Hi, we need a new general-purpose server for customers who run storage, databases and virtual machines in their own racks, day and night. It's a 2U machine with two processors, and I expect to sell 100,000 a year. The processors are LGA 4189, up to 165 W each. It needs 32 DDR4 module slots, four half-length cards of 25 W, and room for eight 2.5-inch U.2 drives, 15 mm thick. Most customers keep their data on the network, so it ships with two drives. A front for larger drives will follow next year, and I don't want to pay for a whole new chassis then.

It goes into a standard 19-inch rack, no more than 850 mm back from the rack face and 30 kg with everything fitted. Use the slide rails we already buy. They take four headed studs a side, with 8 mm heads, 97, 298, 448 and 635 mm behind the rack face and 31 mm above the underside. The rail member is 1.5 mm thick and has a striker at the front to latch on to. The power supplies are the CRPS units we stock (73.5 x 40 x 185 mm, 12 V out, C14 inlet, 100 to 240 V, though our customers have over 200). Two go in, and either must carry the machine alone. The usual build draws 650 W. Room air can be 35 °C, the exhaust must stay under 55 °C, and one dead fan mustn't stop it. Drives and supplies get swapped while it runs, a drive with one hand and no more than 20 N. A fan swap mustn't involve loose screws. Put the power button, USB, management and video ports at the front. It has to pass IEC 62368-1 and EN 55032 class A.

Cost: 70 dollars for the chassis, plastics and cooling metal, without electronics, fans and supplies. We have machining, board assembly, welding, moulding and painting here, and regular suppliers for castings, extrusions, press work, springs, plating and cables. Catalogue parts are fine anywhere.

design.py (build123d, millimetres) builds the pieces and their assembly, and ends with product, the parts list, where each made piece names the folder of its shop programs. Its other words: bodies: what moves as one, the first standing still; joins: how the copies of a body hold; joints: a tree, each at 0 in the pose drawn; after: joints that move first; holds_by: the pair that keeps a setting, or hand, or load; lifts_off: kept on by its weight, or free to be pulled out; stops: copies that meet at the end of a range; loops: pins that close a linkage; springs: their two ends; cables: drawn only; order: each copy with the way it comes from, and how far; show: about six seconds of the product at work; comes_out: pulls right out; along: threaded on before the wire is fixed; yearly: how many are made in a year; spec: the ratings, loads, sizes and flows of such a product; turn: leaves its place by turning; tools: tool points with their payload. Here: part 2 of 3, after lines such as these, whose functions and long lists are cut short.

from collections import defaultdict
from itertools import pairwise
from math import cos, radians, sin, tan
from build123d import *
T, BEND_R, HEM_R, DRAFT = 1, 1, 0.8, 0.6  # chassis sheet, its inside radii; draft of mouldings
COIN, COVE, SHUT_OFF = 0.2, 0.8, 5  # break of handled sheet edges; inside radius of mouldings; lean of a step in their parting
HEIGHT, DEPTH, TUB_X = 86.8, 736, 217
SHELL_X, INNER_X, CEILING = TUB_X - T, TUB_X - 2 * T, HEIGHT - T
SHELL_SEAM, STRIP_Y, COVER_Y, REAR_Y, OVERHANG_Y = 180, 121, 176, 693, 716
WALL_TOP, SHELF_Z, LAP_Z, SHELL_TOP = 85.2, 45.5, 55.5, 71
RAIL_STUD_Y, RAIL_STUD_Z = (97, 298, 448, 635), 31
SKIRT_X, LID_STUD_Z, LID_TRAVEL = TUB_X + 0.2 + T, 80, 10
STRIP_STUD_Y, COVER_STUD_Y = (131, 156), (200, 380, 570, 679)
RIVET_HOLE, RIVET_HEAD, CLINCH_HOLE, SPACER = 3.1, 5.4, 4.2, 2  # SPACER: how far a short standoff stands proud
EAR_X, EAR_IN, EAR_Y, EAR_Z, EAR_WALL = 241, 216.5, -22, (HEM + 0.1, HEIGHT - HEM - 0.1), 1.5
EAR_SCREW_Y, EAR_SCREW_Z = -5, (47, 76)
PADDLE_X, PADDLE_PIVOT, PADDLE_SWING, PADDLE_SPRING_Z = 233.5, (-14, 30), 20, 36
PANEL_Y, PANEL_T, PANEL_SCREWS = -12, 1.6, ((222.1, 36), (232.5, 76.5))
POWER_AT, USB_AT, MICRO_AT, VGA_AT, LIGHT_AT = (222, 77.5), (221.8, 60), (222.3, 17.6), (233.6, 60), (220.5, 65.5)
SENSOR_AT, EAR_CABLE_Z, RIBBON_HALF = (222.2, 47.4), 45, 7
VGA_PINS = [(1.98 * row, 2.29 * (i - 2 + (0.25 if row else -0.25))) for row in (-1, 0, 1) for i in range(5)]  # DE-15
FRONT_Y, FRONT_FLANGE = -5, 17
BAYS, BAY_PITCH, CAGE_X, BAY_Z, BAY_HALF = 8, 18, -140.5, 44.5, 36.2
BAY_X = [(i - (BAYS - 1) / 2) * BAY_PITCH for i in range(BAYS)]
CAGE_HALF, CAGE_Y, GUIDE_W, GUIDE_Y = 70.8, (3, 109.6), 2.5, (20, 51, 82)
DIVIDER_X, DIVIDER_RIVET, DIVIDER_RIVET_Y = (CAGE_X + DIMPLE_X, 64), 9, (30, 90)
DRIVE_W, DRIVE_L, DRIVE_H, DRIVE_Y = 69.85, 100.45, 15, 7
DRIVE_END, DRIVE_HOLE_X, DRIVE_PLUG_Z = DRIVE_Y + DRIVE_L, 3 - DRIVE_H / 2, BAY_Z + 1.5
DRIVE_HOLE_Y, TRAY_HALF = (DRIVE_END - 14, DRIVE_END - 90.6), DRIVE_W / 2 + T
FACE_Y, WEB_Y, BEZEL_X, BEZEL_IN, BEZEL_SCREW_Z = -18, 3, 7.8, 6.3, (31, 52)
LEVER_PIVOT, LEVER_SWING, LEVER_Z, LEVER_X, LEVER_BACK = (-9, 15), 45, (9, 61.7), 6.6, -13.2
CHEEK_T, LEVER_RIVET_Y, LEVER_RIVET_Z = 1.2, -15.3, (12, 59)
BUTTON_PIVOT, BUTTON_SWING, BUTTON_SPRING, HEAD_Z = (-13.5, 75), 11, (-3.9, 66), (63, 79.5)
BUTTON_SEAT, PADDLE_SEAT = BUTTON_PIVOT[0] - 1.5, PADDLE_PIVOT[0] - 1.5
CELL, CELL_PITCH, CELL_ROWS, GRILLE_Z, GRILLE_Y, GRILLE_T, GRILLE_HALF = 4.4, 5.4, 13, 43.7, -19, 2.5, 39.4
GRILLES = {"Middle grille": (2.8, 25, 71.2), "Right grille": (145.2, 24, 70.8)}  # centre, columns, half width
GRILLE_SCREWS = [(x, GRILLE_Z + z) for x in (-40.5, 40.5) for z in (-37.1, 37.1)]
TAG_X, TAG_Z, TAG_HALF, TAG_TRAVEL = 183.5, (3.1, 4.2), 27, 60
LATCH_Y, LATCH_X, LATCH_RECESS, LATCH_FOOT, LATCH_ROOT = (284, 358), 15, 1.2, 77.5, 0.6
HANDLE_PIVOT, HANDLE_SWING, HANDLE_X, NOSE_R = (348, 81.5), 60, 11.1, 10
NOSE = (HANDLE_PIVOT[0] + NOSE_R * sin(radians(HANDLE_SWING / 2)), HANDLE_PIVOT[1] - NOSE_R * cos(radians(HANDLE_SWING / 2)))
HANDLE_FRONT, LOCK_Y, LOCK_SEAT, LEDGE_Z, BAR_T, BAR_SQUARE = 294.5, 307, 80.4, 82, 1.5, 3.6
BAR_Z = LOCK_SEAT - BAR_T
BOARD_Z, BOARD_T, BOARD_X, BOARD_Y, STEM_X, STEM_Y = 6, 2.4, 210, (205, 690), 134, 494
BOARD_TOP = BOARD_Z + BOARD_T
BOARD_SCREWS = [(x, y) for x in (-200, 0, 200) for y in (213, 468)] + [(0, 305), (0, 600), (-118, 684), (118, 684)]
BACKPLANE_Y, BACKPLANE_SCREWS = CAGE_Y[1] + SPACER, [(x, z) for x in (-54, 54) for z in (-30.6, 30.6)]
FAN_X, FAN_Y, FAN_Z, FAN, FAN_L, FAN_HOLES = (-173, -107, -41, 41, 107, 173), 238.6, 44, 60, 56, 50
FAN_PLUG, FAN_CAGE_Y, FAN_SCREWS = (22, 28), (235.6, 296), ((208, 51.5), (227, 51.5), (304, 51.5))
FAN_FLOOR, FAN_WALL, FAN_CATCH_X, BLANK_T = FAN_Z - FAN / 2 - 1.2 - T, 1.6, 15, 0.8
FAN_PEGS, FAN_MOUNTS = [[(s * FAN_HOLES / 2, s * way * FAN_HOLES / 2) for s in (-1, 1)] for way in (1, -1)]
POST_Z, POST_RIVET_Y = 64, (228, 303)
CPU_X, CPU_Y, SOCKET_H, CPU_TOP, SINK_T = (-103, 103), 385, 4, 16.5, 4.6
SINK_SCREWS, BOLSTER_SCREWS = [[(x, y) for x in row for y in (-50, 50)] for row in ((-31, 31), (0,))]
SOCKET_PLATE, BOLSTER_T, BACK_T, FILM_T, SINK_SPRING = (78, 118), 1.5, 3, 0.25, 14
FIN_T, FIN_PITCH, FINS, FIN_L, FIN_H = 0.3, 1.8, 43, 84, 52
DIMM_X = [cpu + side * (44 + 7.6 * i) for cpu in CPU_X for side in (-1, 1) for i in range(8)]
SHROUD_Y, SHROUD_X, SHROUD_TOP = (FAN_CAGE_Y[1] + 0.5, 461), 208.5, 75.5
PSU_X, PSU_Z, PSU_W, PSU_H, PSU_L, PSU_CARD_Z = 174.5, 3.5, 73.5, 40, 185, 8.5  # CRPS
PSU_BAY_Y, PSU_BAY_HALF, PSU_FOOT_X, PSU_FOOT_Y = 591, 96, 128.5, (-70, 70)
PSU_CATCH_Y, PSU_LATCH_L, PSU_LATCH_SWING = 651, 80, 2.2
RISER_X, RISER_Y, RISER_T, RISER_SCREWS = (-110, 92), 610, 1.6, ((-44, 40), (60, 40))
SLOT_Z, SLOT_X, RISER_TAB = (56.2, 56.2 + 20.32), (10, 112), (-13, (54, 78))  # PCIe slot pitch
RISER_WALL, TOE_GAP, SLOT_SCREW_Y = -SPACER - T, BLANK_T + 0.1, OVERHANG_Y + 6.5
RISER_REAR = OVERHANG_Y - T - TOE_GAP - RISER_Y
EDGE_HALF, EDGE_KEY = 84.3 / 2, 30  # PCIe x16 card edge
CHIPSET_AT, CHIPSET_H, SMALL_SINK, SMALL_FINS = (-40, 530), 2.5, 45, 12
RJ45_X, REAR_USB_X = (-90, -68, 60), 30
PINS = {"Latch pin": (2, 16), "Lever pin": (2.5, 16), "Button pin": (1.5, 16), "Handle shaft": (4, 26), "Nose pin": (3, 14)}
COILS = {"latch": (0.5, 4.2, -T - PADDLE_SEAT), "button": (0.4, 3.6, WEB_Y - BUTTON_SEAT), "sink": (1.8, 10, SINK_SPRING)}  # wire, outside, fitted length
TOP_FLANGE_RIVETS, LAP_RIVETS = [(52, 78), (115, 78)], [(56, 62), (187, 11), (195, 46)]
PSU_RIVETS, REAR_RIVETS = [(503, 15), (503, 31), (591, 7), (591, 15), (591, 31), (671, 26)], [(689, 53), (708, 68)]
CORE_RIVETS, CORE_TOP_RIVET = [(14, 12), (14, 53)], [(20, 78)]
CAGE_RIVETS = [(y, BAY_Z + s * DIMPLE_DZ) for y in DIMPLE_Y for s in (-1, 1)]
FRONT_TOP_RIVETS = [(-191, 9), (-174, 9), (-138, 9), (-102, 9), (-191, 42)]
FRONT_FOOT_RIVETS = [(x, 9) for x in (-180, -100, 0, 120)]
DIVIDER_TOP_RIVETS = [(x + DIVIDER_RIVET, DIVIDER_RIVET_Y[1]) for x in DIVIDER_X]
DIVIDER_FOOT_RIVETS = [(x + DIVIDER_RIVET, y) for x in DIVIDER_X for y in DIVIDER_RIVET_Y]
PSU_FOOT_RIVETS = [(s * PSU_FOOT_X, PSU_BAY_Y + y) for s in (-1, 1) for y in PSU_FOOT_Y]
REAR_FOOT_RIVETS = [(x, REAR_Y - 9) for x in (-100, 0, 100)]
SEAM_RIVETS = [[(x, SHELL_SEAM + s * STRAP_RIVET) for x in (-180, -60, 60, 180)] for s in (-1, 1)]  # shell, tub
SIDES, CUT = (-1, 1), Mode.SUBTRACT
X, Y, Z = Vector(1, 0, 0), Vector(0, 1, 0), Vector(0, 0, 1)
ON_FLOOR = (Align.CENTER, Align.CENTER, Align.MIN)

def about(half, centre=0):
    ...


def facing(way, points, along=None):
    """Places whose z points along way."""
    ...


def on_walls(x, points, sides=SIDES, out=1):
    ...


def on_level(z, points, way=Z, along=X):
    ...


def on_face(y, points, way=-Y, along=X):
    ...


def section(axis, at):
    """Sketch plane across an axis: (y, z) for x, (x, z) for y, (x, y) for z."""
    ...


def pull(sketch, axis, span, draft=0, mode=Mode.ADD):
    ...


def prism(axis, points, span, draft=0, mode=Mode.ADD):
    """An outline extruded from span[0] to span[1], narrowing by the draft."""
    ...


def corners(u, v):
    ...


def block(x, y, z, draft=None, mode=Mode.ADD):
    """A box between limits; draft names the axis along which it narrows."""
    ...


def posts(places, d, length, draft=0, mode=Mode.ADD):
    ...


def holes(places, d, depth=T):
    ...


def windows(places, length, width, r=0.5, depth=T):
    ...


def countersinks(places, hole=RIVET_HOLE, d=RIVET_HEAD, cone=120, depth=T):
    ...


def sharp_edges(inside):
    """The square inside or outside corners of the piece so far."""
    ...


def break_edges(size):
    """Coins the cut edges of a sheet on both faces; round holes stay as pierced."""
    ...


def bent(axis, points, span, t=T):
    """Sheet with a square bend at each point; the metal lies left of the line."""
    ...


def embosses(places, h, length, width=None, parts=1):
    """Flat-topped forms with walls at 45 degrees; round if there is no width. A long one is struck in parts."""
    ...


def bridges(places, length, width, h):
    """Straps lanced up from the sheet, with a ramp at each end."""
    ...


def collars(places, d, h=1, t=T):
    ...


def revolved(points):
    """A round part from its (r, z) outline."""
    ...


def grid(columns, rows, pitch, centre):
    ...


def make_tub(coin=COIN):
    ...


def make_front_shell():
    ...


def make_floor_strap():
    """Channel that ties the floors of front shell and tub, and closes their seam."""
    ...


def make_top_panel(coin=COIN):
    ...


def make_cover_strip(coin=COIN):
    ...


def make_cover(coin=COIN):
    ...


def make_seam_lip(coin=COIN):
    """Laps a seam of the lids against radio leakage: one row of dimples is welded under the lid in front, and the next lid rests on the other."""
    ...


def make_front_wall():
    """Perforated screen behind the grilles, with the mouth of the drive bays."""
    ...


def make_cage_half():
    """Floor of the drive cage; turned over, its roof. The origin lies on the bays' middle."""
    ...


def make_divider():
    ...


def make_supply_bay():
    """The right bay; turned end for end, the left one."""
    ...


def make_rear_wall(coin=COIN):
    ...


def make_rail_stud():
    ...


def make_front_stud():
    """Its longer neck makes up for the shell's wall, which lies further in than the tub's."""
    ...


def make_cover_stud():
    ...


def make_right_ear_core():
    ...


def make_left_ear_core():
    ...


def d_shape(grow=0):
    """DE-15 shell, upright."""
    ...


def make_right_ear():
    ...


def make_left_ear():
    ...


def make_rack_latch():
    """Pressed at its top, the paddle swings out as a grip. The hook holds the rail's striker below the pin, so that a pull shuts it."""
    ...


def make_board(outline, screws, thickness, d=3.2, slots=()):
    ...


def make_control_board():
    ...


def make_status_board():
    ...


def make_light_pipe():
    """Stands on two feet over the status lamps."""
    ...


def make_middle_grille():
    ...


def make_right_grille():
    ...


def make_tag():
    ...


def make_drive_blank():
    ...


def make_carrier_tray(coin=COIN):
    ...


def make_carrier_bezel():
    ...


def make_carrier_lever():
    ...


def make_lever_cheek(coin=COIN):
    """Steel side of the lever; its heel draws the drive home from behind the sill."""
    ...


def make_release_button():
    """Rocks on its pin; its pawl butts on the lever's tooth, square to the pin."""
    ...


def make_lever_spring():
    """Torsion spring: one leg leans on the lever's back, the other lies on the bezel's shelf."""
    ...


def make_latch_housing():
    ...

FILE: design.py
def make_latch_handle():
    y, z = HANDLE_PIVOT
    r, w, skirt = HEIGHT - LEDGE_Z, 2, HANDLE_X - 1.8
    with BuildPart() as handle:
        block(about(HANDLE_X), (HANDLE_FRONT, y + r), (LEDGE_Z, HEIGHT), "z")
        with BuildSketch(section("x", 0)):
            with Locations((y, LEDGE_Z)):
                Rectangle(r, r, align=Align.MIN)
                Circle(r - 0.1, mode=CUT)
        extrude(amount=HANDLE_X, both=True, mode=CUT)
        block(about(skirt), (HANDLE_FRONT - 1, y + 1.5), (LEDGE_Z, HEIGHT - w), "z", CUT)  # open in front, for a fingertip
        for side in SIDES:
            block((side * skirt, side * HANDLE_X), about(3.7, y), (LEDGE_Z, z - 3.6), "z")
        with BuildPart(mode=Mode.PRIVATE) as nose:
            block(about(2.1), (y - 5, y + 10), (HEIGHT - 1, 68), "z")
            prism("x", [(y - 3.8, HEIGHT - 1), (y - 3.6, z - 1.1), (NOSE[0] - 3, NOSE[1] - 1), (NOSE[0] - 1.5, NOSE[1] - 2.8), (NOSE[0] + 1.5, NOSE[1] - 2.8),
                        (NOSE[0] + 2.8, NOSE[1] - 1), (NOSE[0] + 2.8, NOSE[1] + 1.5), (y + r + 0.1, LATCH_FOOT), (y + r, LEDGE_Z), (y + 2, HEIGHT - 1)],
                  about(3), mode=Mode.INTERSECT)
        add(nose.part)
        holes(facing(X, [(0, y, z)]), PINS["Handle shaft"][0] + 0.2, HANDLE_X)
        holes(facing(X, [(0, *NOSE)]), PINS["Nose pin"][0], 3)
        posts(on_level(HEIGHT - 1, [(0, LOCK_Y)], -Z), 13.5, HEIGHT - 1 - LOCK_SEAT - 0.6, DRAFT)
        posts(on_level(HEIGHT, [(0, LOCK_Y)], -Z), 11.4, 2, mode=CUT)
        posts(on_level(HEIGHT, [(0, LOCK_Y)], -Z), 6.2, 8, -DRAFT, CUT)
        for x, at in ((-skirt - 0.3, -3), -6.2), ((5.6, skirt + 0.3), 3.8):  # ribs that stop the lock bar, shut and open
            block(x, about(0.85, LOCK_Y + at), (HEIGHT - 1, BAR_Z), "z")
        windows(on_level(HEIGHT, [(0, 334)]), 17, 22, 1, 0.4)  # thumb pad
    return handle.part


def make_latch_lock():
    head, end = HEIGHT - 2, BAR_Z + 0.1
    with BuildPart() as lock:
        posts([Pos(Z=head)], 11, 1.9)
        posts(on_level(head, [(0, 0)], -Z), 6, head - LOCK_SEAT, DRAFT)
        block(about(BAR_SQUARE / 2), about(BAR_SQUARE / 2), (end, LOCK_SEAT))
        holes([Pos(Z=end)], 1.8, 4.6)
        windows([Pos(Z=HEIGHT)], 7, 1.2, 0, 1.2)
    return lock.part


def make_lock_bar():
    with BuildPart() as bar:
        with BuildSketch():
            Circle(4.5)
            with Locations((0, -5)):
                RectangleRounded(6, 11, 1)
            Rectangle(BAR_SQUARE + 0.1, BAR_SQUARE + 0.1, mode=CUT)
        extrude(amount=BAR_T)
    return bar.part


def make_latch_post(coin=COIN):
    """Channel on the fan cage, with the notch in which the handle's pin bears."""
    y, top = NOSE[0], NOSE[1] + 2.7
    start, end = POST_RIVET_Y[0] - 7, y + 10
    with BuildPart() as post:
        bent("y", [(-7, top), (-7, POST_Z), (7, POST_Z), (7, top)], (start, end))
        prism("x", [(start, POST_Z + 7), (y - 14, POST_Z + 7), (y - 9, top), (start, top)], about(8), mode=CUT)
        break_edges(coin)  # before the notch, which stays square for the pin
        block(about(8), about(1.6, y), (NOSE[1] - 3.4, top), mode=CUT)
        countersinks(on_level(POST_Z + T, [(0, at) for at in POST_RIVET_Y]))
    return post.part


# ---------------------------------------------------------------- cooling

def make_fan_cage(coin=COIN):
    front, rear = FAN_CAGE_Y
    floor, edge, tab = FAN_FLOOR, INNER_X - T - BEND_R - 0.3, about(6, FAN_SCREWS[0][1])
    guides = [(side * (x + 33), 38) for side in SIDES for x in FAN_X[3:]]
    with BuildPart() as cage:
        bent("x", [(front, WALL_TOP), (front, floor), (rear, floor), (rear, SHROUD_TOP)], about(edge))
        bent("z", [(-INNER_X, 203.5), (-INNER_X, front + T), (INNER_X, front + T), (INNER_X, 203.5)][::-1], tab)
        bent("z", [(-INNER_X, rear + 14), (-INNER_X, rear - T), (INNER_X, rear - T), (INNER_X, rear + 14)], tab)
        block(about(7.5), FAN_CAGE_Y, (POST_Z - 2 * T - BEND_R, HEIGHT), mode=CUT)
        bent("x", [(front + T, POST_Z - 4), (front + T, POST_Z), (POST_RIVET_Y[0] - 6, POST_Z)], about(6))
        bent("x", [(POST_RIVET_Y[1] + 6, POST_Z), (rear - T, POST_Z), (rear - T, POST_Z - 4)], about(6))
        break_edges(coin)
        holes(on_level(POST_Z, [(0, y) for y in POST_RIVET_Y]), RIVET_HOLE)
        holes(on_walls(INNER_X, FAN_SCREWS), CLINCH_HOLE)
        for y, way in (front + T, Y), (rear - T, -Y):
            countersinks(on_face(y, [(x, FAN_Z) for x in FAN_X], way), FAN - 3, FAN - 3 + 2 * coin, 90)  # coined on the fans' side
            bridges(on_face(y, guides, way, Z), 30, 2, 2.5)
            bridges(on_face(y, [(0, 38)], way, Z), 30, 2 * (FAN_X[3] - 32), 2.5)
        windows(on_face(front, [(x + FAN_CATCH_X, 81) for x in FAN_X]), 9, 4)  # catches of the fan latches
        embosses(on_level(floor + T, [(0, FAN_Y + y) for y in (3.2, FAN_L - 4)]), 1.2, 410, 2, 3)
        windows(on_level(floor + T, [(x + FAN_PLUG[0], FAN_Y + FAN_PLUG[1]) for x in FAN_X]), 12, 15)
    return cage.part


def make_fan_housing():
    """The origin lies on the fan's axis, in its inlet face."""
    w, inner, foot = FAN_WALL, FAN / 2 + 0.15, -FAN / 2
    outer = inner + w
    with BuildPart() as housing:
        block(about(outer), (-w, 0), (foot, outer))
        prism("y", [(-outer, foot), (-inner, foot), (-inner, inner), (inner, inner), (inner, foot), (outer, foot), (outer, outer), (-outer, outer)], (0, 28), DRAFT)
        fillet(sharp_edges(inside=True), COVE)
        with BuildSketch(section("y", 0)) as inlet:  # hub, ring and spokes keep fingers out
            for big, small in (FAN - 3, 45), (42, 30):
                Circle(big / 2)
                Circle(small / 2, mode=CUT)
            for angle in 45, 135:
                Rectangle(FAN, 2, angle, mode=CUT)
        pull(inlet.sketch, "y", (0, -w), mode=CUT)
        posts(on_face(0, FAN_PEGS, Y), 4.1, 3)
        posts(on_face(-w, FAN_PEGS, Y), 2, 3, mode=CUT)
        countersinks(on_face(-w, FAN_MOUNTS), 4.2, 6, 90, w)
        prism("y", [(-12, outer - 1), (-6, outer - 1), (-6, 34), (25, 34), (25, 40), (-12, 40)], (-w, 0))  # latch arm
        prism("x", [(-w, 35.3), (-w - 1.5, 38), (-w - 1.5, 38.6), (-w, 38.6)], about(4, FAN_CATCH_X))
        block(about(1, -9), (0, 24), (outer - 0.5, 40), "y")  # grip
    return housing.part


def make_air_shroud():
    """Roof over the sinks. Its baffles force the air down through the memory and lean on the fins; the cover holds it down by two ribs."""
    w, (front, rear), slot, end = 2, SHROUD_Y, 8, NOSE[0] + 12
    collar = [(slot, end), (slot, front), (slot + w, front), (slot + w, end + w)]
    with BuildPart() as shroud:
        block(about(SHROUD_X), SHROUD_Y, (SHROUD_TOP, SHROUD_TOP - w))
        block(about(slot), (front, end), (SHROUD_TOP - w, SHROUD_TOP), mode=CUT)  # slot for the latch post
        prism("z", collar + [(-x, y) for x, y in collar[::-1]], (SHROUD_TOP - w, 44), DRAFT)
        for side in SIDES:
            block((side * (SHROUD_X - 2.8), side * SHROUD_X), (front + 14, rear), (SHROUD_TOP - w, BOARD_TOP), "z")
            for x in (slot + 1, CPU_X[1] - 35), (CPU_X[1] + 35, SHROUD_X - 1):
                block((side * x[0], side * x[1]), about(1.1, CPU_Y - FIN_L / 2 - 1.5), (SHROUD_TOP - w, 44), "z")
        fillet(sharp_edges(inside=True).filter_by(lambda edge: edge.length > 3), w / 2)
        for side in SIDES:
            block(about(0.7, side * 150), (front + 8, rear - 8), (SHROUD_TOP, CEILING - 0.4), "z")
        fillet(sharp_edges(inside=True).group_by(Axis.Z)[-1], w / 4)
    return shroud.part


def make_sink_base(thickness=SINK_T):
    with BuildPart() as base:
        with BuildSketch():
            RectangleRounded(*SOCKET_PLATE, 4)
            with Locations(*SINK_SCREWS):
                Circle(2.9, mode=CUT)
        extrude(amount=thickness)
    return base.part


def make_fin_stack():
    """Zipped plates, stacked along z."""
    with BuildPart() as stack:
        Box(FIN_L, FIN_H, (FINS - 1) * FIN_PITCH + FIN_T, align=(Align.CENTER, Align.MIN, Align.MIN))
        with Locations(*[(0, FIN_H / 2, FIN_T + i * FIN_PITCH) for i in range(FINS - 1)]):
            Box(FIN_L, FIN_H - 2 * FIN_T, FIN_PITCH - FIN_T, align=ON_FLOOR, mode=CUT)
    return stack.part


def small_sink_profile():
    """A base of 2.5 with tapered fins, 16 high."""
    pitch, half = (SMALL_SINK - 1.4) / (SMALL_FINS - 1), SMALL_SINK / 2
    fin = [(0.7, 2.5), (0.5, 16), (-0.5, 16), (-0.7, 2.5)]
    return [(-half, 0), (half, 0)] + [(half - 0.7 - i * pitch + x, z) for i in range(SMALL_FINS) for x, z in fin]


def make_chipset_sink():
    with BuildPart() as sink:
        prism("y", small_sink_profile(), about(SMALL_SINK / 2))
    return sink.part


def socket_plate(thickness, window, hole):
    with BuildPart() as plate:
        with BuildSketch():
            RectangleRounded(*SOCKET_PLATE, 4)
            RectangleRounded(*window, 1, mode=CUT)
            with Locations(*SINK_SCREWS, *BOLSTER_SCREWS):
                Circle(hole / 2, mode=CUT)
        extrude(amount=thickness)
    return plate.part


def make_bolster_plate():
    return socket_plate(BOLSTER_T, (65, 87), 4.3)


def make_back_plate():
    with BuildPart() as plate:
        add(socket_plate(BACK_T, (24, 36), 4))
        collars(on_level(0, SINK_SCREWS + BOLSTER_SCREWS, -Z), 4, 1.1, BACK_T)
    return plate.part


def make_insulator():
    return socket_plate(FILM_T, (24, 36), 4.5)


def make_processor_carrier():
    with BuildPart() as frame:
        block(about(32), about(43), (0, 2))
        block(about(26.2), about(36.2), (0, 2), mode=CUT)
    return frame.part

# ---------------------------------------------------------------- boards and risers

MAIN_OUTLINE = [(-BOARD_X, BOARD_Y[0]), (BOARD_X, BOARD_Y[0]), (BOARD_X, STEM_Y), (STEM_X, STEM_Y), (STEM_X, BOARD_Y[1]),
                (-STEM_X, BOARD_Y[1]), (-STEM_X, STEM_Y), (-BOARD_X, STEM_Y)]
SOCKET_HOLES = [(cpu + x, CPU_Y + y) for cpu in CPU_X for x, y in SINK_SCREWS + BOLSTER_SCREWS]
BACKPLANE_OUTLINE = corners(about(73), about(BAY_HALF))
BACKPLANE_VENTS = [(x + 4, 1.5, 6, 40) for x in BAY_X]
RISER_FOOT = BOARD_TOP + 3.5

RISER_OUTLINE = [(-EDGE_HALF, RISER_FOOT), (EDGE_HALF, RISER_FOOT), (EDGE_HALF, 22), (68, 22), (68, 82.5), (-52, 82.5), (-52, 22), (-EDGE_HALF, 22)]
CARD_SLOTS = [(18, z - 7) for z in SLOT_Z]


def make_main_board():
    with BuildPart() as board:
        add(make_board(MAIN_OUTLINE, BOARD_SCREWS, BOARD_T))
        holes(on_level(BOARD_T, SOCKET_HOLES), 4.3, BOARD_T)
    return board.part


def make_backplane():
    return make_board(BACKPLANE_OUTLINE, BACKPLANE_SCREWS, BOARD_T, slots=BACKPLANE_VENTS)


def make_riser_board():
    return make_board(RISER_OUTLINE, RISER_SCREWS, RISER_T, slots=[(EDGE_KEY, RISER_FOOT, 1.9, 16.8)])


def make_riser_cage(coin=COIN):
    """The origin lies under the riser board's back face."""
    wall, rear, front = RISER_WALL, RISER_REAR, -56
    with BuildPart() as cage:
        bent("y", [(104, WALL_TOP), (wall, WALL_TOP), (wall, 30)], (front, 80))
        block((wall, wall + T), (80, rear - 2), (48, 82))
        bent("z", [(wall + T, rear - 4), (wall + T, rear), (RISER_TAB[0] - 6, rear)], (48, 82))
        prism("z", [(20, front), (104, front), (104, 40)], (HEIGHT, 80), mode=CUT)
        prism("z", [(14, -38), (14, 66), (92, 66), (92, 51)], (HEIGHT, 80), mode=CUT)
        break_edges(coin)
        holes(on_walls(wall + T, RISER_SCREWS, (1,)) + on_face(rear - T, [(RISER_TAB[0], z) for z in RISER_TAB[1]]), CLINCH_HOLE)
    return cage.part


def make_slot_blank(coin=COIN):
    """Closes a card opening from inside; the origin lies where its tab meets the rear wall's tab."""
    t, length = BLANK_T, SLOT_X[1] - SLOT_X[0]
    with BuildPart() as blank:
        bent("z", [(-6, -T - t), (0, -T - t), (0, 11)], about(4.8), t)
        block((-length - 4, -4), (-T - t, -T), about(9.2))
        block((RISER_TAB[0] + 5.5 - SLOT_X[1], -length), (-T - t, -T), about(4))  # toe, caught behind the riser cage
        break_edges(coin)
        windows(on_face(-T - t, grid(14, 2, 6.2, (-length / 2 - 2, 0))), 5, 5, 0, t)
        holes(on_walls(0, [(SLOT_SCREW_Y - OVERHANG_Y, 0)], (1,)), 3.4, t)
    return blank.part


# ---------------------------------------------------------------- bought parts

def make_screw(d, length, head, head_h, sunk=False):
    point = [(d / 2, d * 0.12 - length), (d * 0.38, -length), (0, -length)]
    with BuildPart() as screw:
        if sunk:
            add(revolved([(0, 0), (head / 2, 0), (d / 2, (d - head) / 2), *point]))
        else:
            add(revolved([(0, head_h), (head * 0.3, head_h), (head / 2, head_h * 0.4), (head / 2, 0), (d / 2, 0), *point]))
        with BuildSketch(Plane.XY.offset(head_h)):
            RegularPolygon(d * 0.36, 6)
        extrude(amount=-d * 0.3, mode=CUT)
    return screw.part


def make_tube(outer, bore, length):
    return revolved(corners((bore / 2, outer / 2), (0, length)))


def make_pin(d, length):  # its knurl, which grips the hole, is left off
    return revolved([(0, 0), (d * 0.4, 0), (d / 2, d / 10), (d / 2, length - d / 10), (d * 0.4, length), (0, length)])


def make_blind_rivet():
    return revolved([(0.8, 0), (RIVET_HEAD / 2, 0), (1.5, -0.69), (1.5, -2 * T), (2.1, -2 * T), (2.1, -2.8), (1.6, -3.3), (0, -3.3), (0, -0.8), (0.8, -0.8)])


def make_fan_mount():
    return revolved([(0, 0), (3, 0), (2.05, -0.95), (2.05, -5.6), (2.8, -5.6), (2, -8), (0, -8)])


def make_clinch_nut():
    return revolved([(1.5, 1.5), (3.15, 1.5), (3.15, 0), (CLINCH_HOLE / 2, 0), (CLINCH_HOLE / 2, -0.9), (1.5, -0.9)])


def make_solid_rivet(d, grip):
    head = [(0, 0.6 * d), (0.5 * d, 0.45 * d), (0.87 * d, 0), (d / 2, 0)]
    return revolved(head + [(r, -grip - z) for r, z in head[::-1]])


def make_sink_screw():
    shoulder = CPU_TOP + SINK_T + SINK_SPRING - BOARD_TOP - BOLSTER_T
    with BuildPart() as screw:
        add(revolved([(0, shoulder + 4), (5, shoulder + 4), (5, shoulder), (2.75, shoulder), (2.75, 0), (2, 0), (2, -8.2), (0, -8.2)]))
        with BuildSketch(Plane.XY.offset(shoulder + 4)):
            RegularPolygon(2.8, 6)
        extrude(amount=-3, mode=CUT)
    return screw.part


def make_socket(size, mouth, depth, lead=0):
    """A connector body standing on z = 0, with its mouth in the top."""
    with BuildPart() as body:
        Box(*size, align=ON_FLOOR)
        windows([Pos(Z=size[2])], *mouth, 0, depth)
        if lead:
            chamfer(faces().sort_by(Axis.Z)[-1].inner_wires()[0].edges(), lead)
    return body.part


def make_usb_socket(width, length):
    with BuildPart() as usb:
        add(make_socket((width, length, PANEL_Y - EAR_Y), (width - 0.7, length - 0.7), 8.5))
        block((-width * 0.3, 0), about(length / 2 - 1.1), (1, 9.2))
    return usb.part


def make_vga_socket():
    with BuildPart() as vga:
        with BuildSketch():
            Polygon(*d_shape(), align=None)
            fillet(vertices(), 2)
        extrude(amount=PANEL_Y - EAR_Y)
        holes(on_level(PANEL_Y - EAR_Y, VGA_PINS), 1.1, 5)
    return vga.part


def make_power_switch():
    return make_socket((7, 7, 5), (3.1, 3.1), 3.8)


def make_power_cap():
    with BuildPart() as cap:
        block(about(1.5), about(1.5), (2, 6))
        block(about(3.5), about(3.5), (6, 9.8))
        with BuildSketch(Plane.XY.offset(9.8)):
            Circle(2.2)
            Circle(1.6, mode=CUT)
        extrude(amount=-0.2, mode=CUT)
    return cap.part


def make_drive():
    """2.5-inch drive (SFF-8201) with its SFF-8639 plug."""
    x = DRIVE_HOLE_X
    with BuildPart() as drive:
        block(about(DRIVE_H / 2), (DRIVE_Y, DRIVE_END), about(DRIVE_W / 2, BAY_Z))
        block((-DRIVE_H / 2, x + 3.4), (DRIVE_END - 6, DRIVE_END), about(22.8, DRIVE_PLUG_Z), mode=CUT)
        block(about(0.6, x), (DRIVE_END - 6, DRIVE_END - 0.3), about(19.5, DRIVE_PLUG_Z))
        for side in SIDES:
            holes(on_level(BAY_Z + side * DRIVE_W / 2, [(x, y) for y in DRIVE_HOLE_Y]), 3, 4.5)
        holes(facing(-X, [(-DRIVE_H / 2, y, z) for y in DRIVE_HOLE_Y for z in about(61.72 / 2, BAY_Z)]), 3, 5)
    return drive.part


def make_fan():  # one of its two rotors is drawn
    with BuildPart() as fan:
        for y in (0, 4), (FAN_L - 4, FAN_L):
            block(about(FAN / 2), y, about(FAN / 2))
        fillet(edges(), COVE)  # edges of the moulded frame
        posts(facing(Y, [(0, 2, 0)]), FAN - 0.4, FAN_L - 4)
        block(about(4.5, FAN_PLUG[0]), about(6, FAN_PLUG[1]), (BOARD_TOP + 1 - FAN_Z, -13))
        block(about(2.55, FAN_PLUG[0]), about(4.05, FAN_PLUG[1]), (-FAN_Z, BOARD_TOP + 6.5 - FAN_Z), mode=CUT)
        posts(facing(Y, [(0, 0, 0)]), FAN - 2.5, FAN_L, mode=CUT)
        posts(on_face(0, corners(about(FAN_HOLES / 2), about(FAN_HOLES / 2)), Y), 4.3, FAN_L, mode=CUT)
        posts(facing(Y, [(0, 1, 0)]), 30, FAN_L - 2)
        with Locations(*[Rot(Y=72 * i) * Pos(21.5, 12, 0) * Rot(X=50) for i in range(5)]):
            Box(14.6, 12, 1)
    return fan.part


def make_cpu_socket():
    return make_socket((64, 86, SOCKET_H + 1.5), (56.7, 77.7), 1.5)


def make_processor():
    with BuildPart() as cpu:
        block(about(56.5 / 2), about(77.5 / 2), (0, 1.5))
        block(about(26), about(36), (1.5, CPU_TOP - BOARD_TOP - SOCKET_H))
    return cpu.part


def make_card_slot():
    with BuildPart() as slot:
        add(make_socket((7.5, 89, 11), (1.7, 2 * EDGE_HALF + 0.2), 7.5))
        block(about(1), about(0.89, EDGE_KEY), (0, 10.5))
    return slot.part


def make_dimm_slot():
    with BuildPart() as slot:
        block(about(3.1), about(71), (0, 6))
        for side in SIDES:
            block(about(2.5), (side * 65, side * 71), (6, 19))
        block(about(0.7), about(66.75), (2.4, 19), mode=CUT)
        for side in SIDES:  # end clips
            block(about(0.7), (side * 66, side * 67), (16, 18))
    return slot.part


def make_dimm():
    with BuildPart() as dimm:
        block(about(0.7), about(133.35 / 2), (0, 31.25))
        block(about(1.7), about(62), (8, 28))
        for side in SIDES:
            block(about(1), (side * 64.6, side * 67), (13.5, 16.5), mode=CUT)
    return dimm.part


def make_supply_board():
    """The supply's board ends in the CRPS 2 x 25 card edge."""
    with BuildPart() as board:
        block(about(30), (-PSU_L - 11.5, -30), (PSU_CARD_Z, PSU_CARD_Z + 1.57))
    return board.part


def make_power_supply():
    """CRPS outline with C14 inlet and fan; the origin lies under its outer face."""
    half = PSU_W / 2
    with BuildPart() as psu:
        block(about(half), (-PSU_L, 0), (0, PSU_H))
        add(make_supply_board(), mode=CUT)
        windows(on_face(0, [(17, 20)], Y), 24.25, 16.3, 1, 17)
        for x, z, tip in (10, 18, -5), (24, 18, -5), (17, 22, -2):
            block(about(1, x), (-17, tip), about(2, z))
        posts(on_face(0, [(-17, 20)]), 36, 3, mode=CUT)
        posts(on_face(0, [(-17, 20)]), 16, 3)
        block((half - 4.5, half), (-PSU_LATCH_L, 0), about(7, PSU_H / 2), mode=CUT)
    return psu.part


def make_supply_handle():
    reach = DEPTH - REAR_Y
    with BuildPart() as handle:
        prism("x", [(0, 2), (reach, 2), (reach, 38), (0, 38), (0, 34), (reach - 6, 34), (reach - 6, 6), (0, 6)], (-1, 3))
    return handle.part


def make_supply_latch():
    half, root, barb = PSU_W / 2, 0.1 - PSU_LATCH_L, PSU_CATCH_Y - REAR_Y - 0.4
    with BuildPart() as latch:
        prism("z", [(half - 0.8, root), (half, root), (half, barb - 5), (half + 1.3, barb - 0.6), (half + 1.3, barb), (half, barb), (half, 16), (half - 0.8, 16)],
              about(6, PSU_H / 2))
    return latch.part


def make_supply_socket():
    with BuildPart() as socket:
        block(about(33), (-26.5, 0), (0, 8.5))
        block(about(30.3), (-11.5, 0), about(0.9, PSU_Z + PSU_CARD_Z + 0.8 - BOARD_TOP), mode=CUT)
        chamfer(faces().sort_by(Axis.Y)[-1].inner_wires()[0].edges(), 1.5)
    return socket.part


def make_rear_jack(width, height, mouths):
    with BuildPart() as jack:
        block(about(width / 2), (-21, 0), (0, height))
        for w, h, z in mouths:
            windows(on_face(0, [(0, z)], Y), w, h, 0, 12)
    return jack.part


def make_coil(name):
    wire, outer, length = COILS[name]
    return make_tube(outer, outer - 2 * wire, length)


def make_latch_spring():
    return make_coil("latch")


def make_button_spring():
    return make_coil("button")


def make_sink_spring():
    return make_coil("sink")


# ---------------------------------------------------------------- places

BAY = [Pos(X=CAGE_X + x) for x in BAY_X]
CARRIERS, BLANKS = BAY[:2], BAY[2:]
PANEL = Plane.XZ.offset(-PANEL_Y - PANEL_T).location
BACKPLANE = Pos(CAGE_X, BACKPLANE_Y + BOARD_T, BAY_Z) * Plane.XZ.location
RISERS = [Pos(x, RISER_Y) for x in RISER_X]
CPUS = [Pos(x, CPU_Y) for x in CPU_X]
CAGE_HALVES = [Pos(CAGE_X, 0, BAY_Z) * Rot(Y=a) for a in (0, 180)]
FANS = [Pos(x, FAN_Y, FAN_Z) for x in FAN_X]
SUPPLIES = [Pos(s * PSU_X, REAR_Y, PSU_Z) for s in SIDES]
SINK_POSTS = [(cpu + x, CPU_Y + y) for cpu in CPU_X for x, y in SINK_SCREWS]
GRILLE_FIXINGS = [(c + x, z) for c, _, _ in GRILLES.values() for x, z in GRILLE_SCREWS if z > GRILLE_Z or c + x < TAG_X - TAG_HALF]
DATA_PORTS, POWER_PORT, PANEL_PORTS = [-160 + 32 * i for i in range(4)], -186, (-20, 170)  # x of the main board's cable sockets
PORT_Y, BACKPLANE_DATA, BACKPLANE_POWER, PANEL_PLUG = 216, [(x, -30) for x in (-37.5, -12.5, 12.5, 37.5)], (0, 29.5), (228.5, 46.5)
RIVETS = {  # in the order of setting
    "front foot": on_level(0, FRONT_FOOT_RIVETS, -Z),
    "cage left": on_walls(SHELL_X, CAGE_RIVETS, (-1,)),
    "cage right": on_walls(DIVIDER_X[0] + T, CAGE_RIVETS, (1,)),
    "floor": on_level(0, sum(SEAM_RIVETS, DIVIDER_FOOT_RIVETS + PSU_FOOT_RIVETS + REAR_FOOT_RIVETS), -Z),
    "top": on_level(HEIGHT, FRONT_TOP_RIVETS + DIVIDER_TOP_RIVETS),
    **{name: on_walls(TUB_X, CORE_RIVETS + CORE_TOP_RIVET + TOP_FLANGE_RIVETS + LAP_RIVETS + PSU_RIVETS + REAR_RIVETS, (side,))
       for name, side in (("left", -1), ("right", 1))},
    "post": on_level(POST_Z + T, [(0, y) for y in POST_RIVET_Y])}

if __name__ == "__main__":
    def copies(piece, places):
        return [piece.moved(place) for place in places]

    def within(groups, places):
        return [group * place for group in groups for place in places]

    tray_screws = [p for s in SIDES for p in on_level(BAY_Z + s * TRAY_HALF, [(DRIVE_HOLE_X, y) for y in DRIVE_HOLE_Y], s * Z)]
    pan_m3x5, pan_m3x6, button_m3x4 = make_screw(3, 5, 5.6, 2.4), make_screw(3, 6, 5.6, 2.4), make_screw(3, 4, 5.7, 1.65)
    nut, short_standoff = make_clinch_nut(), make_tube(CLINCH_HOLE, 3, T + SPACER)
    tapping = make_screw(2.2, 6.5, 4.2, 1.8)
    assembly = Compound(children=[
        make_tub(),  # Tub-1
        make_front_shell(),  # Front shell-1
        make_floor_strap(),  # Floor strap-1
        make_top_panel(),  # Top panel-1
        make_front_wall(),  # Front wall-1
        make_rear_wall(),  # Rear wall-1
        make_cover_strip(),  # Cover strip-1
        make_cover(),  # Cover-1
        *copies(make_seam_lip(), on_level(CEILING, [(0, y - 4) for y in (STRIP_Y, COVER_Y)])),  # Seam lip
        *copies(make_cage_half(), CAGE_HALVES),  # Cage half
        *copies(short_standoff, within(CAGE_HALVES, on_face(CAGE_Y[1] - T, [(x, z) for x, z in BACKPLANE_SCREWS if z < 0], Y))),  # Cage standoff
        *copies(make_divider(), [Pos(X=x) for x in DIVIDER_X]),  # Divider
        *copies(make_supply_bay(), [Pos(Y=PSU_BAY_Y) * Rot(Z=a) for a in (180, 0)]),  # Supply bay
        *copies(make_blind_rivet(), sum(RIVETS.values(), [])),  # Blind rivet
        *copies(make_rail_stud(), on_walls(TUB_X, [(y, RAIL_STUD_Z) for y in RAIL_STUD_Y[1:]])),  # Rail stud
        *copies(make_front_stud(), on_walls(SHELL_X, [(RAIL_STUD_Y[0], RAIL_STUD_Z)])),  # Front stud
        *copies(make_cover_stud(), [p for ys in (STRIP_STUD_Y, COVER_STUD_Y) for p in on_walls(SKIRT_X - T, [(y, LID_STUD_Z) for y in ys], out=-1)]),  # Cover stud
        *copies(make_tube(CLINCH_HOLE, 3, BOARD_Z), on_level(0, BOARD_SCREWS)),  # Standoff
        make_left_ear_core(),  # Left ear core-1
        make_right_ear_core(),  # Right ear core-1
        make_left_ear(),  # Left ear-1
        make_right_ear(),  # Right ear-1
        *copies(make_screw(2, 4, 4.5, 0, True), on_walls(EAR_X, [(EAR_SCREW_Y, z) for z in EAR_SCREW_Z])),  # Ear screw
        *copies(make_rack_latch(), [Pos(X=s * PADDLE_X) for s in SIDES]),  # Rack latch
        *copies(make_pin(*PINS["Latch pin"]), on_walls(EAR_X - 0.2, [PADDLE_PIVOT], out=-1)),  # Latch pin
        *copies(make_latch_spring(), on_face(PADDLE_SEAT, [(s * PADDLE_X, PADDLE_SPRING_Z) for s in SIDES], Y)),  # Latch spring
        PANEL * make_status_board(),  # Status board-1
        PANEL * make_control_board(),  # Control board-1

        *copies(tapping, on_face(PANEL_Y + PANEL_T, [(s * x, z) for s in SIDES for x, z in PANEL_SCREWS], Y)),  # Panel screw

        Pos(-LIGHT_AT[0], 0, LIGHT_AT[1]) * make_light_pipe(),  # Light pipe-1
        PANEL * Pos(*USB_AT, PANEL_T) * make_usb_socket(5.7, 13.1),  # USB socket-1
        PANEL * Pos(*MICRO_AT, PANEL_T) * make_usb_socket(3, 7.6),  # Micro USB socket-1
        PANEL * Pos(*VGA_AT, PANEL_T) * make_vga_socket(),  # VGA socket-1
        PANEL * Pos(*POWER_AT, PANEL_T) * make_power_switch(),  # Power switch-1
        PANEL * Pos(*POWER_AT, PANEL_T) * make_power_cap(),  # Power button-1
        Pos(X=GRILLES["Middle grille"][0]) * make_middle_grille(),  # Middle grille-1
        Pos(X=GRILLES["Right grille"][0]) * make_right_grille(),  # Right grille-1
        *copies(tapping, on_face(FRONT_Y + T, GRILLE_FIXINGS, Y)),  # Grille screw
        Pos(X=TAG_X) * make_tag(),  # Tag-1
        *copies(make_drive_blank(), BLANKS),  # Drive blank
        *copies(make_carrier_tray(), CARRIERS),  # Carrier tray
        *copies(make_carrier_bezel(), CARRIERS),  # Carrier bezel
        *copies(tapping, within(CARRIERS, on_face(WEB_Y + T, [(0, z) for z in BEZEL_SCREW_Z], Y))),  # Bezel screw
        *copies(make_carrier_lever(), CARRIERS),  # Carrier lever
        *copies(make_lever_cheek(), within(CARRIERS, [section("x", x).location for x in (-LEVER_X - CHEEK_T, LEVER_X)])),  # Lever cheek
        *copies(make_solid_rivet(1.5, 2 * (LEVER_X + CHEEK_T)), within(CARRIERS, facing(X, [(LEVER_X + CHEEK_T, LEVER_RIVET_Y, z) for z in LEVER_RIVET_Z]))),  # Lever rivet
        *copies(make_pin(*PINS["Lever pin"]), within(CARRIERS, facing(X, [(-8, *LEVER_PIVOT)]))),  # Lever pin
        *copies(make_lever_spring(), within(CARRIERS, facing(X, [(0, *LEVER_PIVOT)]))),  # Lever spring
        *copies(make_release_button(), CARRIERS),  # Release button
        *copies(make_pin(*PINS["Button pin"]), within(CARRIERS, facing(X, [(-8, *BUTTON_PIVOT)]))),  # Button pin
        *copies(make_button_spring(), within(CARRIERS, on_face(BUTTON_SEAT, [BUTTON_SPRING], Y))),  # Button spring
        *copies(make_drive(), CARRIERS),  # Drive
        *copies(make_screw(3, 4, 4.4, 0, True), within(CARRIERS, tray_screws)),  # Drive screw
        BACKPLANE * make_backplane(),  # Backplane-1
        *copies(make_socket((6, 44, 9.5), (1.4, 39.4), 6, 1.5), [BACKPLANE * Pos(x + DRIVE_HOLE_X, DRIVE_PLUG_Z - BAY_Z, BOARD_T) for x in BAY_X]),  # Drive socket
        *copies(pan_m3x6, [BACKPLANE * Pos(x, z) * Rot(X=180) for x, z in BACKPLANE_SCREWS]),  # Backplane screw
        make_latch_housing(),  # Latch housing-1
        make_latch_handle(),  # Latch handle-1
        facing(X, [(-13, *HANDLE_PIVOT)])[0] * make_pin(*PINS["Handle shaft"]),  # Handle shaft-1
        facing(X, [(-7, *NOSE)])[0] * make_pin(*PINS["Nose pin"]),  # Nose pin-1
        Pos(Y=LOCK_Y) * make_latch_lock(),  # Latch lock-1
        Pos(0, LOCK_Y, BAR_Z) * make_lock_bar(),  # Lock bar-1
        Pos(0, LOCK_Y, LOCK_SEAT + 0.05) * make_tube(12, 6.4, 0.5),  # Wave washer-1
        Pos(0, LOCK_Y, BAR_Z - 0.5) * make_tube(6, 2.7, 0.5),  # Plain washer-1
        Pos(0, LOCK_Y, BAR_Z - 0.5) * Rot(X=180) * make_screw(2.2, 4.5, 4.2, 1.8),  # Lock screw-1
        make_latch_post(),  # Latch post-1
        make_fan_cage(),  # Fan cage-1
        *copies(nut, on_walls(INNER_X - T, FAN_SCREWS, out=-1)),  # Fan cage nut
        *copies(button_m3x4, on_walls(SHELL_X, FAN_SCREWS)),  # Fan cage screw
        *copies(make_fan_housing(), FANS),  # Fan housing
        *copies(make_fan(), FANS),  # Fan
        *copies(make_fan_mount(), within(FANS, on_face(-FAN_WALL, FAN_MOUNTS))),  # Fan mount
        *copies(make_socket((5, 8, 6), (2, 5), 1), on_level(BOARD_TOP, [(x + FAN_PLUG[0], FAN_Y + FAN_PLUG[1]) for x in FAN_X])),  # Fan header
        make_air_shroud(),  # Air shroud-1
        Pos(Z=BOARD_Z) * make_main_board(),  # Main board-1
        *copies(pan_m3x6, on_level(BOARD_TOP, BOARD_SCREWS)),  # Board screw
        *copies(make_insulator(), within(CPUS, [Pos(Z=BOARD_Z - FILM_T)])),  # Insulator
        *copies(make_back_plate(), within(CPUS, [Pos(Z=BOARD_Z - FILM_T - BACK_T)])),  # Back plate
        *copies(make_bolster_plate(), within(CPUS, [Pos(Z=BOARD_TOP)])),  # Bolster plate
        *copies(make_screw(4, 8, 8, 3.1), within(CPUS, on_level(BOARD_TOP + BOLSTER_T, BOLSTER_SCREWS))),  # Bolster screw
        *copies(make_cpu_socket(), within(CPUS, [Pos(Z=BOARD_TOP)])),  # Processor socket
        *copies(make_processor(), within(CPUS, [Pos(Z=BOARD_TOP + SOCKET_H)])),  # Processor
        *copies(make_processor_carrier(), within(CPUS, [Pos(Z=BOARD_TOP + SOCKET_H + 1.5)])),  # Processor carrier
        *copies(make_sink_base(), within(CPUS, [Pos(Z=CPU_TOP)])),  # Sink base
        *copies(make_fin_stack(), within(CPUS, facing(X, [(-(FINS - 1) * FIN_PITCH / 2, 0, CPU_TOP + SINK_T)]))),  # Fin stack
        *copies(make_sink_spring(), on_level(CPU_TOP + SINK_T, SINK_POSTS)),  # Sink spring
        *copies(make_sink_screw(), on_level(BOARD_TOP + BOLSTER_T, SINK_POSTS)),  # Sink screw
        Pos(*CHIPSET_AT, BOARD_TOP) * Box(27, 27, CHIPSET_H, align=ON_FLOOR),  # Chipset-1
        Pos(*CHIPSET_AT, BOARD_TOP + CHIPSET_H) * make_chipset_sink(),  # Chipset sink-1
        *copies(make_dimm_slot(), [Pos(x, CPU_Y, BOARD_TOP) for x in DIMM_X]),  # Memory slot
        *copies(make_dimm(), [Pos(x, CPU_Y, BOARD_TOP + 2.4) for x in DIMM_X[1::2]]),  # Memory module
        *copies(make_supply_socket(), [Pos(s * PSU_X, REAR_Y - PSU_L - 0.6, BOARD_TOP) for s in SIDES]),  # Supply socket
        *copies(make_power_supply(), SUPPLIES),  # Power supply
        *copies(make_supply_board(), SUPPLIES),  # Supply board
        *copies(make_supply_latch(), SUPPLIES),  # Supply latch
        *copies(make_supply_handle(), SUPPLIES),  # Supply handle
        *copies(make_rear_jack(16, 13.5, [(11.9, 6.8, 5), (6.3, 2, 9), (4.06, 2, 10.5)]), [Pos(x, REAR_Y, BOARD_TOP) for x in RJ45_X]),  # Network jack
        Pos(REAR_USB_X, REAR_Y, BOARD_TOP) * make_rear_jack(14.5, 15.5, [(12.5, 5.1, 3.5), (12.5, 5.1, 12)]),  # Rear USB socket-1
        *copies(make_card_slot(), within(RISERS, [Pos(RISER_T / 2, 0, BOARD_TOP)] + facing(X, [(RISER_T, y, z) for y, z in CARD_SLOTS], -Z))),  # Card slot
        *copies(make_riser_board(), within(RISERS, [Plane.YZ.location])),  # Riser board
        *copies(make_riser_cage(), RISERS),  # Riser cage
        *copies(short_standoff, within(RISERS, on_walls(RISER_WALL, RISER_SCREWS, (1,)))),  # Riser standoff
        *copies(nut, within(RISERS, on_face(RISER_REAR - T, [(RISER_TAB[0], z) for z in RISER_TAB[1]]))),  # Riser nut
        *copies(pan_m3x5, within(RISERS, facing(X, [(RISER_T, y, z) for y, z in RISER_SCREWS]))),  # Riser screw
        *copies(button_m3x4, on_face(OVERHANG_Y - TOE_GAP, [(x + RISER_TAB[0], z) for x in RISER_X for z in RISER_TAB[1]], Y)),  # Rear screw
        *copies(make_slot_blank(), [Pos(x + SLOT_X[1], OVERHANG_Y, z) for x in RISER_X for z in SLOT_Z]),  # Slot blank
        *copies(nut, facing(X, [(x + SLOT_X[1] + T, SLOT_SCREW_Y, z) for x in RISER_X for z in SLOT_Z])),  # Slot nut
        *copies(button_m3x4, facing(-X, [(x + SLOT_X[1] - BLANK_T, SLOT_SCREW_Y, z) for x in RISER_X for z in SLOT_Z])),  # Slot screw
    ])


# ---------------------------------------------------------------- product

def some(name, first, last=None):
    return [f"{name}-{i}" for i in range(first, (last or first) + 1)]


def rivets(lot):
    before = sum(len(RIVETS[name]) for name in list(RIVETS)[:list(RIVETS).index(lot)])
    return some("Blind rivet", before + 1, before + len(RIVETS[lot]))


def pair(name, i):
    return some(name, 2 * i - 1, 2 * i)


def put(names, way=Z, travel=100):
    return {"put": [names] if isinstance(names, str) else names, "from": way, "travel": travel}


def group(name, first, *steps):
    return {"group": name, "steps": [{"put": [first]}, *steps]}


def made(material, finish, *names, **more):
    return {name: {"folder": name.lower().replace(" ", "_"), "material": material, "finish": finish, **more} for name in names}


def unit(name, finish, material, grams, **more):
    return {"bought": name, "finish": finish, "material": material, "grams": grams, **more}


def thread(male, d, pitch, start, end):
    return {"male": male, "d": d, "pitch": pitch, "from": start, "to": end}


def ear_steps(i, side, ear, board, *more):
    return [group(ear, ear + "-1", put(f"Rack latch-{i}", -Y, 30), put(f"Latch pin-{i}", side * X, 20), put(f"Latch spring-{i}", Y, 25), *more,
                  put(board, Y, 25), put(pair("Panel screw", i), Y, 15)),
            put("@" + ear, -Y, 40), put(pair("Ear screw", i), side * X, 10)]


def carrier_steps(i):
    return [group(f"lever {i}", f"Carrier lever-{i}", put(f"Lever cheek-{2 * i - 1}", -X, 10), put(f"Lever cheek-{2 * i}", X, 10),
                  put(pair("Lever rivet", i), X, 20)),
            group(f"carrier {i}", f"Carrier bezel-{i}", put(f"Release button-{i}", Y, 30), put(f"Button pin-{i}", X, 20), put(f"Button spring-{i}", Y, 25),
                  put(f"Lever spring-{i}", -Y, 25), {"put": [f"@lever {i}"], "path": [-2.5 * Z, -30 * Y]}, put(f"Lever pin-{i}", X, 20),
                  put(f"Carrier tray-{i}", Y, 20), put(pair("Bezel screw", i), Y, 15), put(f"Drive-{i}", X, 20),
                  put(some("Drive screw", 4 * i - 3, 4 * i - 2), -Z, 10), put(some("Drive screw", 4 * i - 1, 4 * i), Z, 10)),
            put(f"@carrier {i}", -Y, 140)]  # it goes in with its lever open, which is shut afterwards


def riser_steps(i):
    return [group(f"riser cage {i}", f"Riser cage-{i}", put(pair("Riser standoff", i), -X, 10), put(pair("Riser nut", i), -Y, 10)),
            group(f"riser {i}", f"Riser board-{i}", put(some("Card slot", 3 * i - 1, 3 * i), X, 15), put(f"@riser cage {i}", Z, 70),
                  put(pair("Riser screw", i), X, 15)), put(f"@riser {i}"), put(pair("Rear screw", i), Y, 15)]


def cable(d, finish, *through):
    return {"d": d, "finish": finish, "through": [["frame", point, way] for point, way in through]}


def panel_cable(side, port):
    return cable(2, "black rubber", ((side * PANEL_PLUG[0], PANEL_Y + 5, PANEL_PLUG[1]), Y), ((side * (EAR_IN + 1), -2.5, EAR_CABLE_Z), -side * X),
                 ((side * (INNER_X - 1.4), 6, EAR_CABLE_Z), Y), ((side * (INNER_X - 1.4), 120, EAR_CABLE_Z), Y),
                 ((port, PORT_Y - 20, 45), Y), ((port, PORT_Y, BOARD_TOP + 5), -Z))


STEEL, PLASTIC, BLACK = "galvanised steel DX51D", "PC-ABS V0", "#26262a plastic"
PAIR = (1, 2)
ON_MAIN_BOARD = [*some("Processor socket", 1, 2), *some("Memory slot", 1, 32), *some("Fan header", 1, 6), *some("Supply socket", 1, 2),
                 *some("Network jack", 1, 3), "Rear USB socket-1", "Card slot-1", "Card slot-4", "Chipset-1"]
ON_CONTROL_BOARD = ["USB socket-1", "Micro USB socket-1", "VGA socket-1", "Power switch-1"]
SUPPLY = "CRPS power supply 1400 W, 100-240 V to 12 V, C14 inlet, fused, with sprung latch"
SWITCH = "lit push switch 7 x 7 with cap, 12 V 50 mA"

product = {
    "name": "2U dual-socket rack server",
    "yearly": 100000,
    "pieces": {
        **made(STEEL, "#b9c0c9 zinc steel", "Tub", "Front shell", "Floor strap", "Top panel", "Front wall", "Rear wall", "Cover strip", "Cover", "Seam lip",
               "Cage half", "Divider", "Supply bay", "Left ear core", "Right ear core", "Carrier tray", "Lever cheek", "Lock bar", "Latch post",
               "Fan cage", "Riser cage", "Slot blank", "Bolster plate", "Back plate"),
        **made(PLASTIC, BLACK, "Left ear", "Right ear", "Middle grille", "Right grille", "Tag", "Drive blank", "Carrier bezel", "Carrier lever",
               "Release button", "Latch housing", "Fan housing", "Air shroud", "Processor carrier"),
        **made("zinc", "#26262a paint", "Rack latch", "Latch handle", "Latch lock"),
        **made("cold-heading steel C10C", "blackened steel", "Rail stud", "Front stud", set=True),
        **made("cold-heading steel C10C", "zinc steel", "Cover stud", set=True),
        **made("stainless steel 304", "stainless steel", "Latch spring", "Button spring"),
        **made("spring steel", "spring steel", "Lever spring", "Sink spring"),
        **made("FR4", "green", "Main board", "Backplane", "Riser board", "Control board", "Status board"),
        **made("PC", "clear", "Light pipe"),
        **made("PC V0", "black plastic", "Insulator"),
        **made("copper", "copper", "Sink base"),
        **made("aluminium 6063-T6", "black anodised aluminium", "Chipset sink"),
        **made("aluminium 1050-H14", "nickel", "Fin stack"),
        **{name: {"bought": size} for size, names in {
            "ISO7045 M3x5": ["Riser screw"], "ISO7045 M3x6": ["Board screw", "Backplane screw"], "ISO7045 M4x8": ["Bolster screw"],
            "ISO7380 M3x4": ["Fan cage screw", "Rear screw", "Slot screw"], "TAPPING 2.2x6.5": ["Panel screw", "Grille screw", "Bezel screw"],
            "TAPPING 2.2x4.5": ["Lock screw"], "ISO7089 M2.5": ["Plain washer"], "CLINCH M3": ["Fan cage nut", "Riser nut", "Slot nut"],
            "STANDOFF M3x6": ["Standoff"], "STANDOFF M3x3": ["Cage standoff", "Riser standoff"], "RIVET 1.5x15.6": ["Lever rivet"]}.items() for name in names},
        **{name: unit(f"knurled pin {d} x {length}", "stainless steel", "stainless steel", round(d * d * length / 160, 1)) for name, (d, length) in PINS.items()},
        "Wave washer": unit("wave spring 6.4 x 12, 10 N at 0.5 high", "spring steel", "stainless spring steel 301", 0.1),
        "Ear screw": {"bought": "ISO10642 M2x4", "finish": "blackened steel"},
        "Blind rivet": unit("countersunk blind rivet 3 x 5", "zinc steel", "steel", 0.3, set=True),
        "Fan mount": unit("pull-through fan mount 4 x 5.6, tail cut off", "black rubber", "silicone", 0.2),
        "Drive screw": unit("undercut flat-head drive screw M3 x 4", "zinc steel", "steel", 0.3, threads=[thread(True, 3, 0.5, -0.7 * Z, -4 * Z)]),
        "Sink screw": unit("T30 shoulder screw 5.5 x 25, M4", "zinc steel", "steel", 7, threads=[thread(True, 4, 0.7, -0.5 * Z, -8.2 * Z)]),
        "Drive": unit("U.2 solid-state drive 2.5 in x 15, 12 V 14 W", "#8d9096 paint", "aluminium", 150, threads=[
            thread(False, 3, 0.5, *[(DRIVE_HOLE_X, y, BAY_Z + s * (DRIVE_W / 2 - d)) for d in (0, 4.5)]) for y in DRIVE_HOLE_Y for s in SIDES]),
        "Fan": unit("fan 60 x 56 12 V 30 W 75 CFM 1200 Pa, blind-mate plug, float 1", "black plastic", "PBT", 190),
        "Power supply": unit(SUPPLY, "zinc steel", "steel", 960),
        "Supply board": unit(SUPPLY, "#1d5c34 plastic", "FR4", 40),
        "Supply latch": unit(SUPPLY, "#d9651e plastic", "stainless spring steel 301", 5, flexible=True),
        "Supply handle": unit(SUPPLY, "black plastic", "PA", 8),
        "Processor": unit("processor LGA 4189, 165 W", "nickel", "copper", 110),
        "Chipset": unit("platform controller chip, BGA 27 x 27, 12 W", "#1d5c34 plastic", "FR4", 4),
        "Processor socket": unit("socket LGA 4189", "black plastic", "LCP", 35),
        "Memory slot": unit("DDR4 DIMM socket, 288 contacts", "black plastic", "LCP", 9),
        "Memory module": unit("DDR4 RDIMM 32 GB, 4 W", "#1d5c34 plastic", "FR4", 18),
        "Drive socket": unit("SFF-8639 receptacle", "black plastic", "LCP", 3),
        "Supply socket": unit("CRPS card-edge socket 2 x 25, 120 A", "black plastic", "LCP", 20),
        "Card slot": unit("PCIe x16 card-edge socket", "black plastic", "LCP", 8),
        "Fan header": unit("blind-mate fan header, 6 pins, 5 A", "black plastic", "PA", 1),
        "Network jack": unit("RJ45 jack with magnetics", "nickel", "brass", 6),
        "Rear USB socket": unit("stacked USB A socket", "nickel", "brass", 5),
        "USB socket": unit("USB A socket, upright", "nickel", "brass", 2),

        "Micro USB socket": unit("micro-USB socket, upright", "nickel", "brass", 1),
